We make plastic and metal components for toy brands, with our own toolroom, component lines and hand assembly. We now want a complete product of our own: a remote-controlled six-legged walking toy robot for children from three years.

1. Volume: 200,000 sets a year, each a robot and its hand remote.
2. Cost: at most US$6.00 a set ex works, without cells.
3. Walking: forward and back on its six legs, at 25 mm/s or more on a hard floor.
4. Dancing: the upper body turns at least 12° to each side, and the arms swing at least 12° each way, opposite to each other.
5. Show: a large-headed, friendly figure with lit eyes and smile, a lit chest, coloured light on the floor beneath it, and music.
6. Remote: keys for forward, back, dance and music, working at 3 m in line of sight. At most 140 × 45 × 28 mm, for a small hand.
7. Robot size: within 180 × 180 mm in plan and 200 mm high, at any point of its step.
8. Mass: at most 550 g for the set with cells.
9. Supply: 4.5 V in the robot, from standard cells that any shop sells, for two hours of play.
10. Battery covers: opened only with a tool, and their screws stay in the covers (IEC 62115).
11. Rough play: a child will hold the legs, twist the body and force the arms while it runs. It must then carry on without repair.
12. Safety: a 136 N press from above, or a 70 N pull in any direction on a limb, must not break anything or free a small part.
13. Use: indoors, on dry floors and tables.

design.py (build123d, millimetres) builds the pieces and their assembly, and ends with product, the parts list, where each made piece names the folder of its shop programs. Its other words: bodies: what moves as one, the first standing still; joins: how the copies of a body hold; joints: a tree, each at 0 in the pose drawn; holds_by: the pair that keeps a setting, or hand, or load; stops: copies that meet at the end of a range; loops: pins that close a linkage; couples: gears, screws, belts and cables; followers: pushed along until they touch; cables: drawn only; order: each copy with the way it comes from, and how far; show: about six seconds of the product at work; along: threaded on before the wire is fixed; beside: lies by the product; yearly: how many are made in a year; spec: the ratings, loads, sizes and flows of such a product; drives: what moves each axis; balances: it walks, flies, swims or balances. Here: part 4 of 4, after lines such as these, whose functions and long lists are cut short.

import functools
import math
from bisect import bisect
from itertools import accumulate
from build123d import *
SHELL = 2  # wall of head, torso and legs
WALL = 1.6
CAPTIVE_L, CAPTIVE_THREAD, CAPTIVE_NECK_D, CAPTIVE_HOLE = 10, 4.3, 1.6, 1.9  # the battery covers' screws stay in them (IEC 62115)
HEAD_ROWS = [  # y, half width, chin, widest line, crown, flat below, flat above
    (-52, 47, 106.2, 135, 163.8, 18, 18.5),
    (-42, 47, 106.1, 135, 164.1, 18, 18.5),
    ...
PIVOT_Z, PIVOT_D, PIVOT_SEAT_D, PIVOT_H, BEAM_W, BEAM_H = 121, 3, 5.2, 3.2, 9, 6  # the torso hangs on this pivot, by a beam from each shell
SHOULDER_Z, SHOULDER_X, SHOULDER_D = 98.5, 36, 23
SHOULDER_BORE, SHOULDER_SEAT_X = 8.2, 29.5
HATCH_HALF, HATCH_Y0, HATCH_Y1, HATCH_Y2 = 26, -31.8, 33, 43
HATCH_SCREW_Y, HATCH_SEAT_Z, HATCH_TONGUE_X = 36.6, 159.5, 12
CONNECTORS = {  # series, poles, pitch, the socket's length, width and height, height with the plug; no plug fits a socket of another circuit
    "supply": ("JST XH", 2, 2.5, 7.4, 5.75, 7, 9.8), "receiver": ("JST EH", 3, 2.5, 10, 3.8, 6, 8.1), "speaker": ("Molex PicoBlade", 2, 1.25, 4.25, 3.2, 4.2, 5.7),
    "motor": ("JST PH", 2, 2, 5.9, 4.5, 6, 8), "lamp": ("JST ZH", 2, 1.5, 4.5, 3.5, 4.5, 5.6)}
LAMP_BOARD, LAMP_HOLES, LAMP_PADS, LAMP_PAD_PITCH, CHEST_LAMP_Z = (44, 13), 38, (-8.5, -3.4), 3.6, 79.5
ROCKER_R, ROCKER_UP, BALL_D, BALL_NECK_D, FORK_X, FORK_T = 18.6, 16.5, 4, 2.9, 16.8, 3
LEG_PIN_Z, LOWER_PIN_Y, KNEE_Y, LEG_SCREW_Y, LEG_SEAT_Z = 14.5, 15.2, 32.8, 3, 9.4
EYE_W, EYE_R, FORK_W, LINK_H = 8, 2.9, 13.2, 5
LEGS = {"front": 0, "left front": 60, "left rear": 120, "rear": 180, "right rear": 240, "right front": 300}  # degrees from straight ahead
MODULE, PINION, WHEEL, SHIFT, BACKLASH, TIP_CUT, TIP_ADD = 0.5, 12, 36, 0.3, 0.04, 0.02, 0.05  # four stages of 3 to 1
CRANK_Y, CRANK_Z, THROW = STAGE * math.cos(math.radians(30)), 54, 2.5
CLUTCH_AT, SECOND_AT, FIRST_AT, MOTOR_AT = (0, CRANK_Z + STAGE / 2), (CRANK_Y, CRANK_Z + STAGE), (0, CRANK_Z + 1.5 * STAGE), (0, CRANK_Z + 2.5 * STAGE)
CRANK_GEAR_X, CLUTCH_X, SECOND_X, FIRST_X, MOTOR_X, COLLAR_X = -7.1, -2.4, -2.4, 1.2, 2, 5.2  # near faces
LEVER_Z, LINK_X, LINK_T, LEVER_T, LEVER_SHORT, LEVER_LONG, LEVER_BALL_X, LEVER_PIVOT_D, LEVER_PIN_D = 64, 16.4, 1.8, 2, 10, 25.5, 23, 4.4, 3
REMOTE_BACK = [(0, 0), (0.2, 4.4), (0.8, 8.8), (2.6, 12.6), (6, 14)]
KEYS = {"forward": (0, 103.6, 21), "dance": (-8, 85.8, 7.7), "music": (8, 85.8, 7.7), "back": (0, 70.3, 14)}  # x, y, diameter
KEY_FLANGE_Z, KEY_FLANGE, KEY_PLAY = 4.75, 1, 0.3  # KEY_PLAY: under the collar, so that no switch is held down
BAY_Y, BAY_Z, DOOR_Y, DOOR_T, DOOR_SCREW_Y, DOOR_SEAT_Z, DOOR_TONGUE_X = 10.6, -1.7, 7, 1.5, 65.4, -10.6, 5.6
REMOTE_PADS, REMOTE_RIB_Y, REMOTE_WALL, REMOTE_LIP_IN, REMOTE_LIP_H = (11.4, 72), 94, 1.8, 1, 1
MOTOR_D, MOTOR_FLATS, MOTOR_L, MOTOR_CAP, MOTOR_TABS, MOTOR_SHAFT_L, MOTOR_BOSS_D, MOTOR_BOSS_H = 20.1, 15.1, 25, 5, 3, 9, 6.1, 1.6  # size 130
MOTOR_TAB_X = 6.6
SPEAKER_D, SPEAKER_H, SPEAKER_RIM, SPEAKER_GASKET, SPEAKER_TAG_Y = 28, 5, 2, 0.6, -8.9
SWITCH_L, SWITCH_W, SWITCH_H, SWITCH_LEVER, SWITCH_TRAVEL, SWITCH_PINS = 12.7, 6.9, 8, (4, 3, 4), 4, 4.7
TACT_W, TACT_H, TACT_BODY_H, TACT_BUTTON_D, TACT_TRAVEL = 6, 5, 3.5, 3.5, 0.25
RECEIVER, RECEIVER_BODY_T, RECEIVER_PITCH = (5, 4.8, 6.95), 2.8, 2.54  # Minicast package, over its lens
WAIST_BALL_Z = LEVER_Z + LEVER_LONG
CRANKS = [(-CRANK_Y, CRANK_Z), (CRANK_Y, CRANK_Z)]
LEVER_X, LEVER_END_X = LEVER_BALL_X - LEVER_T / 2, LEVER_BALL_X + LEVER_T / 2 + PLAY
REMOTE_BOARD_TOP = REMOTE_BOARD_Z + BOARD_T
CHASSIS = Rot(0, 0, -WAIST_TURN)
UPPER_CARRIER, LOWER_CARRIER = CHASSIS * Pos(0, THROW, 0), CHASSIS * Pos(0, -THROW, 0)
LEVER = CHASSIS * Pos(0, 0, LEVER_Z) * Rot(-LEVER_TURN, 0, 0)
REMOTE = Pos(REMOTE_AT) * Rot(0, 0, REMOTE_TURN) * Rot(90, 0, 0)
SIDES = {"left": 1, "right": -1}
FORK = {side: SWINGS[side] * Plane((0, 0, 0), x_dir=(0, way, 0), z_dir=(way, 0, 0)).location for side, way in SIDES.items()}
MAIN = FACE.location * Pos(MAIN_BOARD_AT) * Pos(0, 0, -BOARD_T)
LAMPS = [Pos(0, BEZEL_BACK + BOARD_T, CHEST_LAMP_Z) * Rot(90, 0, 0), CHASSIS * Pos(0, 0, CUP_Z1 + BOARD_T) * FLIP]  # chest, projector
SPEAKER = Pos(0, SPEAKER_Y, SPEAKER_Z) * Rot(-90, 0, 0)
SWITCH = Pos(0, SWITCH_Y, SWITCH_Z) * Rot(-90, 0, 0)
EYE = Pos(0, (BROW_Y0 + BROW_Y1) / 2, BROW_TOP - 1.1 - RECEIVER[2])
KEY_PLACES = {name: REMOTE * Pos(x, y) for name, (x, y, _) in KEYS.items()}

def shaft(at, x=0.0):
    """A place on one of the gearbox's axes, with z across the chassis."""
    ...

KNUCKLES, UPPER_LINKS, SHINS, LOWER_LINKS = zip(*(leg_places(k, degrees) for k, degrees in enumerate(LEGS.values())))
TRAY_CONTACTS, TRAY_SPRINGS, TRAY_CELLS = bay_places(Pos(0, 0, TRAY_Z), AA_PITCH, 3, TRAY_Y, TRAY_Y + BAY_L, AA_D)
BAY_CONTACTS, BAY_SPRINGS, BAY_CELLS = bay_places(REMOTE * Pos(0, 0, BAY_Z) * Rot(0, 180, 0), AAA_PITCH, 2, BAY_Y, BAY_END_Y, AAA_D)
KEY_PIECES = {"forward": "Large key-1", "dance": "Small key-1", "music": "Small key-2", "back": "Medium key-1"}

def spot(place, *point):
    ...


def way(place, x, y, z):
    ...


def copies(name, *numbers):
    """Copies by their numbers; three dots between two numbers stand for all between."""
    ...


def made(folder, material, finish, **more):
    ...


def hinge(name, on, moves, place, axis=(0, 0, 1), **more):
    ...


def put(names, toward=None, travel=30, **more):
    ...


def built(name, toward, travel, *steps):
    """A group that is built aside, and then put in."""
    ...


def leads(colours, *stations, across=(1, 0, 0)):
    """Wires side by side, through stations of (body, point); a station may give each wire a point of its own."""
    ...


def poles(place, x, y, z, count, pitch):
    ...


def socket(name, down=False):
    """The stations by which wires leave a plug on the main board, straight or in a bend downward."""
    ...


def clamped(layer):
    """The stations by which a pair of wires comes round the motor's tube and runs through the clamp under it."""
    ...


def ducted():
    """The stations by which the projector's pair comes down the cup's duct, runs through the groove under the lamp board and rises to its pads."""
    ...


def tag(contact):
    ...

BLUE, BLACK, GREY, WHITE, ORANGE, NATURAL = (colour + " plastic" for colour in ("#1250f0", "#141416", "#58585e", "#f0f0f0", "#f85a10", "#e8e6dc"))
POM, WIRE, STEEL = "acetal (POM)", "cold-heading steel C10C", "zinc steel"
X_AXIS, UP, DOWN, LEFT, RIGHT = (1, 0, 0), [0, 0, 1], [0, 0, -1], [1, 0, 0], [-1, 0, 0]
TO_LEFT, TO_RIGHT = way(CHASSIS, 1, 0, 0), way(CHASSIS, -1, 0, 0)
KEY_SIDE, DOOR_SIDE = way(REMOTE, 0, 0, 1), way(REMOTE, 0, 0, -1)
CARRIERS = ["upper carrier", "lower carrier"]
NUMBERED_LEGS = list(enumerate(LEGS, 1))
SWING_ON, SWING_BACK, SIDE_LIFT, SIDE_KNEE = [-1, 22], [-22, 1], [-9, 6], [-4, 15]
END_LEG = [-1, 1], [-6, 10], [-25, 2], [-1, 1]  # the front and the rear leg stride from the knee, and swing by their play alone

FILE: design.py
LEG_RANGES = {  # what one turn of the crank gives, and a degree more: hip swing, hip lift, knee, lower link
    "front": END_LEG, "left front": (SWING_ON, SIDE_LIFT, SIDE_KNEE, SWING_ON), "left rear": (SWING_BACK, SIDE_LIFT, SIDE_KNEE, SWING_ON),
    "rear": END_LEG, "right rear": (SWING_ON, SIDE_LIFT, SIDE_KNEE, SWING_BACK), "right front": (SWING_BACK, SIDE_LIFT, SIDE_KNEE, SWING_BACK)}
ROCKER_TOP = SHOULDER_Z + ROCKER_UP
PLUGGED = [[f"{name} socket-{k}", f"{name} plug-{k}"] for name, k in (("Supply", 1), ("Receiver", 1), ("Speaker", 1), ("Motor", 1), ("Lamp", 1), ("Lamp", 2))]
SPRUNG_CONTACTS = ["Cell bridge-1", "Cell bridge-2", "Cell terminal-2", "Remote bridge-1", "Cell terminal-4"]
MOTOR = "small brushed DC motor 130, 6 V, 12500 rpm"
SLIDE_SWITCH = "slide switch SPDT, 12.7 x 6.9, 4 mm travel, lever 4"
TACT_SWITCH = "tactile switch 6 x 6 x 5, surface mount, 1.6 N"


def arm_steps(k, side):
    """One side of the body: its shell with ear and arm."""
    name, out = side.capitalize(), [SIDES[side], 0, 0]
    inward = [-SIDES[side], 0, 0]
    return [put(f"{name} body shell-1"), put(f"{name} ear ring-1", out), put(f"Ear cap-{k}", out), put(f"Ear screw-{k}", inward), put(f"Shoulder lever-{k}", inward),
            *built(f"{side} arm", out, 30, put(f"{name} outer arm-1"), put(f"Hand-{k}", inward), put(f"{name} inner arm-1", inward), put(copies("Arm screw", 2 * k - 1, 2 * k), inward)),
            put(f"Shoulder spring-{k}", inward), put(f"Shoulder screw-{k}", inward)]


def contact_steps(toward, *numbers):
    """Contacts that get their springs first, and are then pushed into their slots."""
    springs = TRAY_SPRINGS + BAY_SPRINGS
    return [step for k in numbers for step in built(f"sprung contact {k}", toward, 30, put(SPRUNG_CONTACTS[k - 1]), put(f"Cell spring-{k}", way(springs[k - 1], 0, 0, 1), 10))]


def leg_steps(k):
    shin = SHINS[k - 1]
    return [put(f"Inner leg-{k}", way(shin, 0, 0, 1), 25), put(copies("Pin", 3 * k - 1, 3 * k), way(shin, 1, 0, 0), 16)]


def shell_steps(k):
    return [put(f"Leg shell-{k}", way(SHINS[k - 1], 0, 0, 1), 30), put(f"Leg screw-{k}", way(SHINS[k - 1], 0, 0, -1), 18)]


product = {
    "name": "Six-legged dancing toy robot with infrared remote",
    "yearly": 200000,
    "pieces": {
        "Left body shell": made("body_shell_left", "ABS", BLUE),
        "Right body shell": made("body_shell_right", "ABS", BLUE),
        "Hatch": made("hatch", "ABS", BLUE),
        "Battery tray": made("battery_tray", "ABS", BLUE),
        "Cell bridge": made("cell_bridge", "steel DC01", "nickel", set=True),
        "Cell terminal": made("cell_terminal", "steel DC01", "nickel", set=True),
        "Cell spring": made("cell_spring", "spring steel", "nickel"),
        "Receiver window": made("receiver_window", "PC", BLUE),
        "Visor": made("visor", "PC", "#08080a clear plastic"),
        "Face mask": made("face_mask", "ABS", BLACK),
        "Light box": made("light_box", "PC", "#10e8e8 plastic"),
        "Main board": made("main_board", "FR4", "green plastic"),
        "Lamp board": made("lamp_board", "FR4", BLACK),
        "Left ear ring": made("ear_ring_left", "ABS", WHITE),
        "Right ear ring": made("ear_ring_right", "ABS", WHITE),
        "Ear cap": made("ear_cap", "ABS", BLUE),
        "Chest bezel": made("chest_bezel", "ABS", BLACK),
        "Chest lens": made("chest_lens", "PC", "#a8e818 plastic"),
        "Left outer arm": made("arm_outer_left", "ABS", GREY),
        "Left inner arm": made("arm_inner_left", "ABS", GREY),
        "Right outer arm": made("arm_outer_right", "ABS", GREY),
        "Right inner arm": made("arm_inner_right", "ABS", GREY),
        "Hand": made("hand", "PC", "#30c8f0 translucent plastic"),
        "Shoulder lever": made("shoulder_lever", POM, BLACK),
        "Shoulder spring": made("shoulder_spring", "spring steel", "steel"),
        "Rocker": made("rocker", "PA6", NATURAL),
        "Bowl": made("bowl", "ABS", BLACK),
        "Deck": made("deck", "ABS", BLACK),
        "Projector cup": made("projector_cup", "ABS", BLACK),
        "Projector dome": made("projector_dome", "PC", "#f0a0e8 translucent plastic"),
        "Left case": made("case_left", "ABS", BLACK),
        "Right case": made("case_right", "ABS", BLACK),
        "Motor pinion": made("motor_pinion", POM, NATURAL),
        "Compound gear": made("compound_gear", POM, NATURAL),
        "Output pinion": made("output_pinion", POM, NATURAL),
        "Clutch wheel": made("clutch_wheel", "PA6", NATURAL),
        "Clutch spring": made("clutch_spring", "spring steel", "steel"),
        "Clutch collar": made("clutch_collar", POM, NATURAL),
        "Crank gear": made("crank_gear", POM, NATURAL),
        "Crankshaft": made("crankshaft", WIRE, "nickel"),
        "Gear shaft": made("gear_shaft", WIRE, "nickel"),
        "Clutch shaft": made("clutch_shaft", WIRE, "nickel"),
        "Eccentric": made("eccentric", "PA6", BLACK),
        "Upper carrier": made("upper_carrier", POM, BLACK),
        "Lower carrier": made("lower_carrier", POM, BLACK),
        "Waist link": made("waist_link", "PA6", BLACK),
        "Waist spring": made("waist_spring", "spring steel", "steel"),
        "Waist lever": made("waist_lever", "PA6", BLACK),
        "Knuckle": made("knuckle", POM, BLACK),
        "Upper link": made("upper_link", "ABS", BLACK),
        "Lower link": made("lower_link", "PA6", BLACK),
        "Inner leg": made("inner_leg", "ABS", BLACK),
        "Leg shell": made("leg_shell", "ABS", BLUE),
        "Pin": made("pin", WIRE, "nickel"),
        "Carrier pin": made("carrier_pin", WIRE, "nickel"),
        "Remote front": made("remote_front", "ABS", ORANGE),
        "Remote back": made("remote_back", "ABS", ORANGE),
        "Remote door": made("remote_door", "ABS", ORANGE),
        "Remote bridge": made("remote_bridge", "steel DC01", "nickel", set=True),
        "Remote board": made("remote_board", "FR4", "green plastic"),
        "Large key": made("key_large", "ABS", WHITE),
        "Medium key": made("key_medium", "ABS", WHITE),
        "Small key": made("key_small", "ABS", WHITE),
        **{f"{name} screw": {"bought": "TAPPING 2.3x8"} for name in ("Body", "Ear", "Arm", "Case", "Leg", "Remote")},
        **{f"{name} screw": {"bought": "TAPPING 2.3x6"} for name in ("Board", "Deck", "Cup")},
        **{f"{name} screw": {"bought": "captive tapping screw 2.3 x 10, neck 1.6", "material": "steel", "finish": STEEL, "grams": 0.4,
                             "threads": [{"male": True, "d": 2.3, "pitch": -1, "from": [0, 0, CAPTIVE_THREAD - CAPTIVE_L], "to": [0, 0, -CAPTIVE_L]}]} for name in ("Hatch", "Door")},
        **{f"{name.capitalize()} {part}": {"bought": f"wire-to-board connector {series}, {count} poles", "material": "PA6", "finish": WHITE, "grams": round(length * width * mated / 2000, 2)}
           for name, (series, count, _, length, width, _, mated) in CONNECTORS.items() for part in ("socket", "plug")},
        **{f"{name} screw": {"bought": "washer-head tapping screw 2.3 x 6, washer 8", "material": "steel", "finish": STEEL, "grams": 0.45,
                             "threads": [{"male": True, "d": 2.3, "pitch": -1, "from": [0, 0, 0], "to": [0, 0, -6]}]} for name in ("Lever", "Shoulder")},
        "Crank clip": {"bought": "DIN6799 1.9"},
        "AA cell": {"bought": "CELL AA", "grams": 23},
        "AAA cell": {"bought": "CELL AAA", "grams": 11.5},
        "Motor": {"bought": MOTOR, "material": "steel", "finish": STEEL, "grams": 16.6},
        "Motor shaft": {"bought": MOTOR, "material": "steel", "finish": "steel", "grams": 0.27},
        "Speaker": {"bought": "toy loudspeaker with film cone, 28 mm, 32 ohm, 0.25 W", "material": "steel", "finish": STEEL, "grams": 5.5},
        "Switch": {"bought": SLIDE_SWITCH, "material": "steel", "finish": STEEL, "grams": 1.5},
        "Switch lever": {"bought": SLIDE_SWITCH, "material": "PA6", "finish": BLACK, "grams": 0.1},
        "Key switch": {"bought": TACT_SWITCH, "material": "PA6", "finish": BLACK, "grams": 0.25},
        "Key switch button": {"bought": TACT_SWITCH, "material": "PA6", "finish": BLACK, "grams": 0.03},
        "Receiver": {"bought": "infrared receiver module 38 kHz, Minicast, 2.5 to 5.5 V", "material": "epoxy", "finish": BLACK, "grams": 0.3},
        "Emitter": {"bought": "infrared LED 3 mm, 940 nm, 100 mA", "material": "epoxy", "finish": "clear", "grams": 0.1}},
    "bodies": {
        "chassis": ["Bowl-1"],  # takes all that isn't listed, and so the remote too, which is a thing of its own
        "rotor": ["Motor shaft-1", "Motor pinion-1"],
        "first gear": ["Compound gear-1", "Gear shaft-1"],
        "second gear": ["Compound gear-2", "Gear shaft-2"],
        "clutch": ["Output pinion-1", "Clutch wheel-1", "Clutch spring-1", "Clutch collar-1", "Clutch shaft-1"],  # one body, though the wheel slips on the rest under overload
        "front crank": ["Crank gear-1", "Crankshaft-1", "Crank clip-1", *copies("Eccentric", 1, 2, 5, 6)],
        "rear crank": ["Crank gear-2", "Crankshaft-2", "Crank clip-2", *copies("Eccentric", 3, 4, 7, 8)],
        "upper carrier": ["Upper carrier-1", *copies("Carrier pin", 1, 3, 5)],
        "lower carrier": ["Lower carrier-1", *copies("Carrier pin", 2, 4, 6)],
        "waist lever": ["Waist lever-1", "Waist link-1", "Waist spring-1"],  # one body, though the spring lets the lever give when the torso is forced
        "torso": ["Left body shell-1", "Right body shell-1", *copies("Body screw", 1, ..., 4), "Hatch-1", "Hatch screw-1", "Battery tray-1", *copies("Cell bridge", 1, 2), *copies("Cell terminal", 1, 2),
                  *copies("Cell spring", 1, 2, 3), *copies("AA cell", 1, 2, 3), "Receiver window-1", "Receiver-1", "Visor-1", "Face mask-1", "Light box-1", "Main board-1", "Lamp board-1",
                  *copies("Board screw", 1, ..., 4), "Left ear ring-1", "Right ear ring-1", *copies("Ear cap", 1, 2), *copies("Ear screw", 1, 2), "Chest bezel-1", "Chest lens-1", "Speaker-1", "Switch-1",
                  *(part for pair in PLUGGED for part in pair)],
        "switch lever": ["Switch lever-1"],
        **{f"{side} arm": [f"{side.capitalize()} outer arm-1", f"{side.capitalize()} inner arm-1", f"Hand-{k}", *copies("Arm screw", 2 * k - 1, 2 * k), f"Shoulder lever-{k}", f"Shoulder spring-{k}", f"Shoulder screw-{k}"]
           for k, side in enumerate(SIDES, 1)},  # one body, though a forced arm gives on its lever's cam and slides back
        **{f"{leg} {link}": members for k, leg in NUMBERED_LEGS for link, members in (
            ("knuckle", [f"Knuckle-{k}"]), ("upper link", [f"Upper link-{k}", f"Pin-{3 * k - 2}"]), ("lower link", [f"Lower link-{k}"]),
            ("leg", [f"Inner leg-{k}", f"Leg shell-{k}", f"Leg screw-{k}", *copies("Pin", 3 * k - 1, 3 * k)]))},
        **{f"{name} key": [piece] for name, piece in KEY_PIECES.items()},
        **{f"{name} button": [f"Key switch button-{k}"] for k, name in enumerate(KEYS, 1)}},
    "joins": [
        ["Motor pinion-1", "Motor shaft-1", "press"],  # the only smooth one, shut in by the case; the others sit on a knurl, a hexagon or barbs
        ["Compound gear-1", "Gear shaft-1", "press"], ["Compound gear-2", "Gear shaft-2", "press"],
        ["Output pinion-1", "Clutch shaft-1", "press"], ["Clutch collar-1", "Clutch shaft-1", "press"],
        *([hub, f"Crankshaft-{k}", "press"] for k in (1, 2) for hub in (f"Crank gear-{k}", *copies("Eccentric", 2 * k - 1, 2 * k, 2 * k + 3, 2 * k + 4))),
        *([f"Pin-{3 * k - 2 + j}", holder, "press"] for k, _ in NUMBERED_LEGS for j, holder in enumerate((f"Upper link-{k}", f"Inner leg-{k}", f"Inner leg-{k}"))),
        *([f"Carrier pin-{k}", CARRIERS[1 - k % 2].capitalize() + "-1", "press"] for k, _ in NUMBERED_LEGS),
        *([on_board, "Main board-1", "solder"] for on_board, _ in PLUGGED),
        *([contact, "Battery tray-1", "press"] for contact in (*copies("Cell bridge", 1, 2), *copies("Cell terminal", 1, 2))),
        *([contact, "Remote back-1", "press"] for contact in ("Remote bridge-1", *copies("Cell terminal", 3, 4))),
        *([f"Cell spring-{k}", contact, "solder"] for k, contact in enumerate(SPRUNG_CONTACTS, 1)),
        *([part, "Remote board-1", "solder"] for part in ("Emitter-1", *copies("Key switch", 1, ..., 4))),
        ["Receiver-1", "Receiver window-1", "glue"]],
    "joints": [
        hinge("crank", "chassis", "front crank", shaft(CRANKS[0])),
        hinge("rear crank", "chassis", "rear crank", shaft(CRANKS[1])),
        hinge("clutch", "chassis", "clutch", shaft(CLUTCH_AT)),
        hinge("second gear", "chassis", "second gear", shaft(SECOND_AT)),
        hinge("first gear", "chassis", "first gear", shaft(FIRST_AT)),
        hinge("rotor", "chassis", "rotor", shaft(MOTOR_AT, MOTOR_X)),
        *(hinge(name, "front crank", name, place * Pos(0, *CRANKS[0]), X_AXIS) for name, place in zip(CARRIERS, (UPPER_CARRIER, LOWER_CARRIER))),
        hinge("waist lever", "chassis", "waist lever", LEVER * Pos(LEVER_X, 0, 0), X_AXIS, range=[-1, 29.5]),
        hinge("waist", "chassis", "torso", Pos(0, 0, PIVOT_Z + WALL / 2), range=[-31, 1]),  # the crank's swing; the stops in the deck's rim lie just beyond
        *(hinge(f"{side} shoulder", "torso", f"{side} arm", Pos(sign * (SHOULDER_SEAT_X + SHOULDER_X) / 2, 0, SHOULDER_Z), X_AXIS, range=sorted((-34 * sign, sign))) for side, sign in SIDES.items()),
        *(joint for k, leg in enumerate(LEGS) for joint in (
            hinge(f"{leg} hip swing", "chassis", f"{leg} knuckle", KNUCKLES[k], range=LEG_RANGES[leg][0]),
            hinge(f"{leg} hip lift", f"{leg} knuckle", f"{leg} upper link", UPPER_LINKS[k], X_AXIS, range=LEG_RANGES[leg][1]),
            hinge(f"{leg} knee", f"{leg} upper link", f"{leg} leg", SHINS[k] * Pos(0, KNEE_Y, LEG_PIN_Z), X_AXIS, range=LEG_RANGES[leg][2]),
            hinge(f"{leg} lower link", CARRIERS[k % 2], f"{leg} lower link", LOWER_LINKS[k], range=LEG_RANGES[leg][3]))),
        {"name": "switch", "type": "slide", "on": "torso", "moves": "switch lever", "at": spot(SWITCH, 0, 0, SWITCH_H), "axis": LEFT, "range": [0, SWITCH_TRAVEL], "holds_by": ["Switch-1", "Switch lever-1"]},
        *({"name": f"{name} {part}", "type": "slide", "on": "chassis", "moves": f"{name} {part}", "at": spot(place, 0, 0, z), "axis": DOOR_SIDE, "range": [start, TACT_TRAVEL]}
          for name, place in KEY_PLACES.items() for part, z, start in (("key", KEY_FLANGE_Z + KEY_FLANGE + 1, -KEY_PLAY), ("button", REMOTE_BOARD_TOP + TACT_BODY_H, 0)))],
    "followers": [{"joint": f"{name} button", "between": [f"Key switch button-{k}", piece], "toward": -1} for k, (name, piece) in enumerate(KEY_PIECES.items(), 1)],
    "stops": [
        *({"joint": "switch", "at": at, "between": ["Switch lever-1", "Switch-1"]} for at in (0, SWITCH_TRAVEL)),
        *(stop for k, (name, piece) in enumerate(KEY_PIECES.items(), 1) for stop in (
            {"joint": f"{name} key", "at": -KEY_PLAY, "between": [piece, "Remote front-1"]}, {"joint": f"{name} key", "at": TACT_TRAVEL, "between": [piece, f"Key switch button-{k}"]},
            {"joint": f"{name} button", "at": TACT_TRAVEL, "between": [f"Key switch button-{k}", f"Key switch-{k}"]}))],
    "couples": [
        {"follows": "clutch", "drive": "crank", "ratio": -WHEEL / PINION, "between": ["Output pinion-1", "Crank gear-1"]},
        {"follows": "rear crank", "drive": "clutch", "ratio": -PINION / WHEEL, "between": ["Crank gear-2", "Output pinion-1"]},
        {"follows": "second gear", "drive": "clutch", "ratio": -WHEEL / PINION, "between": ["Compound gear-2", "Clutch wheel-1"]},
        {"follows": "first gear", "drive": "second gear", "ratio": -WHEEL / PINION, "between": ["Compound gear-1", "Compound gear-2"]},
        {"follows": "rotor", "drive": "first gear", "ratio": -WHEEL / PINION, "between": ["Motor pinion-1", "Compound gear-1"]}],
    "loops": [
        *({"between": [name, "rear crank"], "at": spot(place, 0, *CRANKS[1]), "axis": TO_LEFT} for name, place in zip(CARRIERS, (UPPER_CARRIER, LOWER_CARRIER))),
        *({"between": [f"{leg} lower link", f"{leg} leg"], "at": spot(shin, x, LOWER_PIN_Y, LEG_PIN_Z), "axis": way(shin, 1, 0, 0)}  # one pin, listed at both ends of the eye
          for leg, shin in zip(LEGS, SHINS) for x in (EYE_W / 2, -EYE_W / 2)),
        {"type": "slot", "between": ["waist lever", "lower carrier"], "at": spot(LOWER_CARRIER, LINK_X + LINK_T / 2, 0, CRANK_Z), "axis": TO_LEFT, "along": way(LEVER, 0, 0, 1)},
        {"type": "slot", "between": ["torso", "waist lever"], "at": spot(LEVER, LEVER_BALL_X, 0, LEVER_LONG), "axis": LEFT,
         "along": list((Vector(spot(LEVER, LEVER_BALL_X, 0, LEVER_LONG)) - Vector(LEVER_BALL_X, 0, WAIST_BALL_Z)).normalized())},
        *({"type": "slot", "between": [f"{side} arm", "chassis"], "at": spot(CHASSIS, sign * ROCKER_R, 0, ROCKER_TOP), "axis": LEFT,
           "along": list((Vector(spot(CHASSIS, sign * ROCKER_R, 0, ROCKER_TOP)) - Vector(spot(FORK[side], 0, ROCKER_UP, ROCKER_R))).normalized())} for side, sign in SIDES.items())],
    # One motor works every axis: the robot walks forward and back, and doesn't steer
    "drives": [{"joint": "crank", "by": ["Motor-1", "Motor shaft-1"], "rated": 0.04, "peak": 0.09, "speed": 540}],  # the clutch slips just under the peak
    "balances": True,
    "beside": ["Remote front-1", "Remote back-1"],
    # Rail 4.5 V, 1.2 A at most: three AA cells, slide switch, guard against reversed cells, 1.1 A resettable fuse, main board.
    #   Motor (0.25 A running, 0.75 A stalled): H-bridge, socket "motor". Speaker (32 ohm, 0.11 A at its peaks): sound chip and emitter follower, socket "speaker".
    #   Chest and projector lamps (colour-changing, 30 mA a board): transistors and resistors that bear a short, sockets "chest" and "projector". Infrared receiver (1 mA): controller input, socket "receiver".
    # Rail 3 V, 60 mA pulsed, in the remote: two AAA cells, guard against reversed cells, 0.2 A resettable fuse, remote board with its four keys and the emitter.
    "cables": [  # each lead to the main board is soldered to its part at the bench, and ends there in a keyed plug
        *leads(["red"], ("torso", tag(TRAY_CONTACTS[2])), ("torso", (-14, -12, 141)), ("torso", (-10, 10, 137)), ("torso", (-1, 35, 132)), ("torso", spot(SWITCH, 0, 0, -3))),
        *leads(["red"], ("torso", spot(SWITCH, -SWITCH_PINS, 0, -3)), ("torso", (-4, 33, 130)), ("torso", (20, 5, 136)), *((body, at[0]) for body, at in socket("supply")[::-1])),
        *leads(["black"], ("torso", tag(TRAY_CONTACTS[3])), ("torso", (16, 20, 141)), ("torso", (22, 0, 138)), *((body, at[1]) for body, at in socket("supply")[::-1])),
        *leads(["yellow", "black", "red"], *socket("receiver"), ("torso", (4, -12.6, 140.6)), ("torso", (-2, -11.4, 141)), ("torso", (-6.5, -15.5, 141.6)), ("torso", (-7, -23, 142.8)), ("torso", (-6, -28, 144.4)),
               ("torso", (-3, -33, 147.5)), ("torso", (-0.5, -35.6, 152.5)), ("torso", poles(EYE, 0, (RECEIVER[1] - RECEIVER_BODY_T) / 2, -3.5, 3, RECEIVER_PITCH)), across=(1, 0.5, 0)),
        *leads(["white", "white"], *socket("speaker"), ("torso", (-19, 0, 131)), ("torso", (-5, 15, 116)), ("torso", (0, 19, 104)), ("torso", poles(SPEAKER, 0, SPEAKER_TAG_Y, -3.8, 2, 2.7))),
        *leads(["red", "black"], *socket("chest", True), ("torso", (13, -15.5, 110)), ("torso", (4, -16.5, 98)), ("torso", (-8, -16, 82)), ("torso", poles(LAMPS[0], *LAMP_PADS, -0.2, 2, LAMP_PAD_PITCH))),
        *leads(["red", "blue"], *socket("motor", True), ("torso", (-13, -15, 110)), *clamped(0), ("chassis", [spot(CHASSIS, -27.6, 0, 78), spot(CHASSIS, -27.4, -6, 78)]),
               ("chassis", poles(shaft(MOTOR_AT, MOTOR_X), 0, 0, -MOTOR_L - MOTOR_TABS + 0.3, 2, -2 * MOTOR_TAB_X)), across=(-1, 0, 0)),
        *leads(["red", "black"], *socket("projector", True), ("torso", (-11, -17.5, 109)), *clamped(1), ("chassis", spot(CHASSIS, -27, -3, 69.5)), ("chassis", spot(CHASSIS, -22.5, 1, 64)),
               *ducted()),
        *(wire for colour, contact, side in (("red", BAY_CONTACTS[1], 1), ("black", BAY_CONTACTS[2], -1))
          for wire in leads([colour], ("chassis", tag(contact)), ("chassis", spot(REMOTE, side * 8, REMOTE_PADS[1] - 6, 2.5)), ("chassis", spot(REMOTE, side * REMOTE_PADS[0], REMOTE_PADS[1], REMOTE_BOARD_TOP + 0.2))))],
    "order": [
        put("Right case-1"),
        *built("motor", TO_LEFT, 40, put(["Motor-1", "Motor shaft-1"]), put("Motor pinion-1", TO_LEFT)),
        put(copies("Crank gear", 1, 2), TO_LEFT),
        *built("clutch", TO_LEFT, 30, put("Clutch shaft-1"), put("Output pinion-1", TO_RIGHT), put("Clutch wheel-1", TO_LEFT), put("Clutch spring-1", TO_LEFT), put("Clutch collar-1", TO_LEFT)),
        *built("second gear", TO_LEFT, 30, put("Gear shaft-2"), put("Compound gear-2", TO_LEFT)),
        *built("first gear", TO_LEFT, 30, put("Gear shaft-1"), put("Compound gear-1", TO_LEFT)),
        put("Rocker-1", TO_LEFT, 40), put("Left case-1", TO_LEFT, 40), put(copies("Case screw", 1, 2, 3), TO_LEFT),
        put("Upper carrier-1", DOWN), put(copies("Eccentric", 1, 3), TO_LEFT), put(copies("Eccentric", 2, 4), TO_RIGHT),
        put("Lower carrier-1", path=[[0, 0, -5], way(CHASSIS, 0, -4, 0), [0, 0, -35]]), put(copies("Eccentric", 5, 7), TO_LEFT), put(copies("Eccentric", 6, 8), TO_RIGHT),
        put(copies("Crankshaft", 1, 2), TO_LEFT, 40), put(copies("Crank clip", 1, 2), UP, 12),
        put("Waist link-1", TO_LEFT), put("Waist spring-1", TO_LEFT), put("Waist lever-1", TO_LEFT), put("Lever screw-1", TO_LEFT),
        put("Bowl-1", UP, 100),
        put(copies("Lower link", 1, 3, 5), DOWN), put(copies("Carrier pin", 1, 3, 5), DOWN), put(copies("Lower link", 2, 4, 6), UP), put(copies("Carrier pin", 2, 4, 6), UP),
        *(step for k, leg in NUMBERED_LEGS for step in built(f"{leg} hip", UP, 30, put(f"Knuckle-{k}"), put(f"Upper link-{k}", way(KNUCKLES[k - 1], 0, -1, 0)), put(f"Pin-{3 * k - 2}", way(KNUCKLES[k - 1], 1, 0, 0)))),
        put("Deck-1", UP, 70), put(copies("Deck screw", 1, ..., 6), UP), put(copies("Deck screw", 7, 8), UP),
        *(step for k, _ in NUMBERED_LEGS for step in leg_steps(k)),
        *(step for k, _ in NUMBERED_LEGS for step in shell_steps(k)),
        *built("projector", DOWN, 30, put("Projector cup-1"), put("Projector dome-1", UP), put("Lamp board-2", UP), put(copies("Board screw", 5, 6), UP)),
        put(copies("Cup screw", 1, ..., 4), DOWN),
        *built("left side", LEFT, 70, *arm_steps(1, "left")),
        *built("face", RIGHT, 100, put("Visor-1"), put("Face mask-1", way(MAIN, 0, 0, -1)), put("Light box-1", way(MAIN, 0, 0, -1)),
               *built("main board", way(MAIN, 0, 0, -1), 30, put("Main board-1"), *(put(pair, way(MAIN, 0, 0, -1)) for pair in PLUGGED)), put(copies("Board screw", 1, 2), way(MAIN, 0, 0, -1))),
        *built("chest", RIGHT, 70, put("Chest bezel-1"), put("Chest lens-1", [0, 1, 0]), put("Lamp board-1", [0, 1, 0]), put(copies("Board screw", 3, 4), [0, 1, 0])),
        *built("brow", RIGHT, 60, put("Receiver window-1"), put("Receiver-1", DOWN)),
        *built("tray", RIGHT, 80, put("Battery tray-1"), put("Cell terminal-1", UP), *contact_steps(UP, 1, 2, 3)),
        put("Speaker-1", RIGHT, 60), put(["Switch-1", "Switch lever-1"], RIGHT),
        *built("right side", RIGHT, 70, *arm_steps(2, "right")),
        put(copies("Body screw", 1, ..., 4), RIGHT, 65),
        put(copies("AA cell", 1, 2, 3), UP, 40),
        put("Hatch-1", turn={"at": [0, HATCH_Y0, HEAD_ROWS[2][4] - SHELL], "axis": LEFT, "angle": 20}, path=[[0, 4, 2], [0, 0, 30]]), put("Hatch screw-1", UP, lead=1, at=[0, HATCH_SCREW_Y, HATCH_SEAT_Z]),
        *built("remote", UP, 30, put("Remote front-1"), put(list(KEY_PIECES.values()), DOOR_SIDE),
               *built("remote board", DOOR_SIDE, 30, put("Remote board-1"), put("Emitter-1", KEY_SIDE), *(put([f"Key switch-{k}", f"Key switch button-{k}"], KEY_SIDE) for k in range(1, 5))),
               *built("remote back", DOOR_SIDE, 30, put("Remote back-1"), put("Cell terminal-3", DOOR_SIDE), *contact_steps(DOOR_SIDE, 4, 5)),
               put(copies("Remote screw", 1, 2, 3), DOOR_SIDE), put(copies("AAA cell", 1, 2), DOOR_SIDE),
               put("Remote door-1", turn={"at": spot(REMOTE, 0, DOOR_Y, -REMOTE_BACK[-1][1]), "axis": way(REMOTE, -1, 0, 0), "angle": 8}, path=[way(REMOTE, 0, 1.8, -1), way(REMOTE, 0, 0, -20)]),
               put("Door screw-1", DOOR_SIDE, lead=1, at=spot(REMOTE, 0, DOOR_SCREW_Y, DOOR_SEAT_Z)))],
    "show": [{"move": {"forward key": TACT_TRAVEL}, "seconds": 0.3}, {"light": True, "seconds": 0.3}, {"move": {"crank": 1440}, "seconds": 3.2, "steady": True},
             {"move": {"forward key": 0, "back key": TACT_TRAVEL}, "seconds": 0.3}, {"move": {"crank": 720}, "seconds": 1.8, "steady": True}],
    "spec": {"size": [None, None, 178], "grams": 450, "volts": 4.5}}
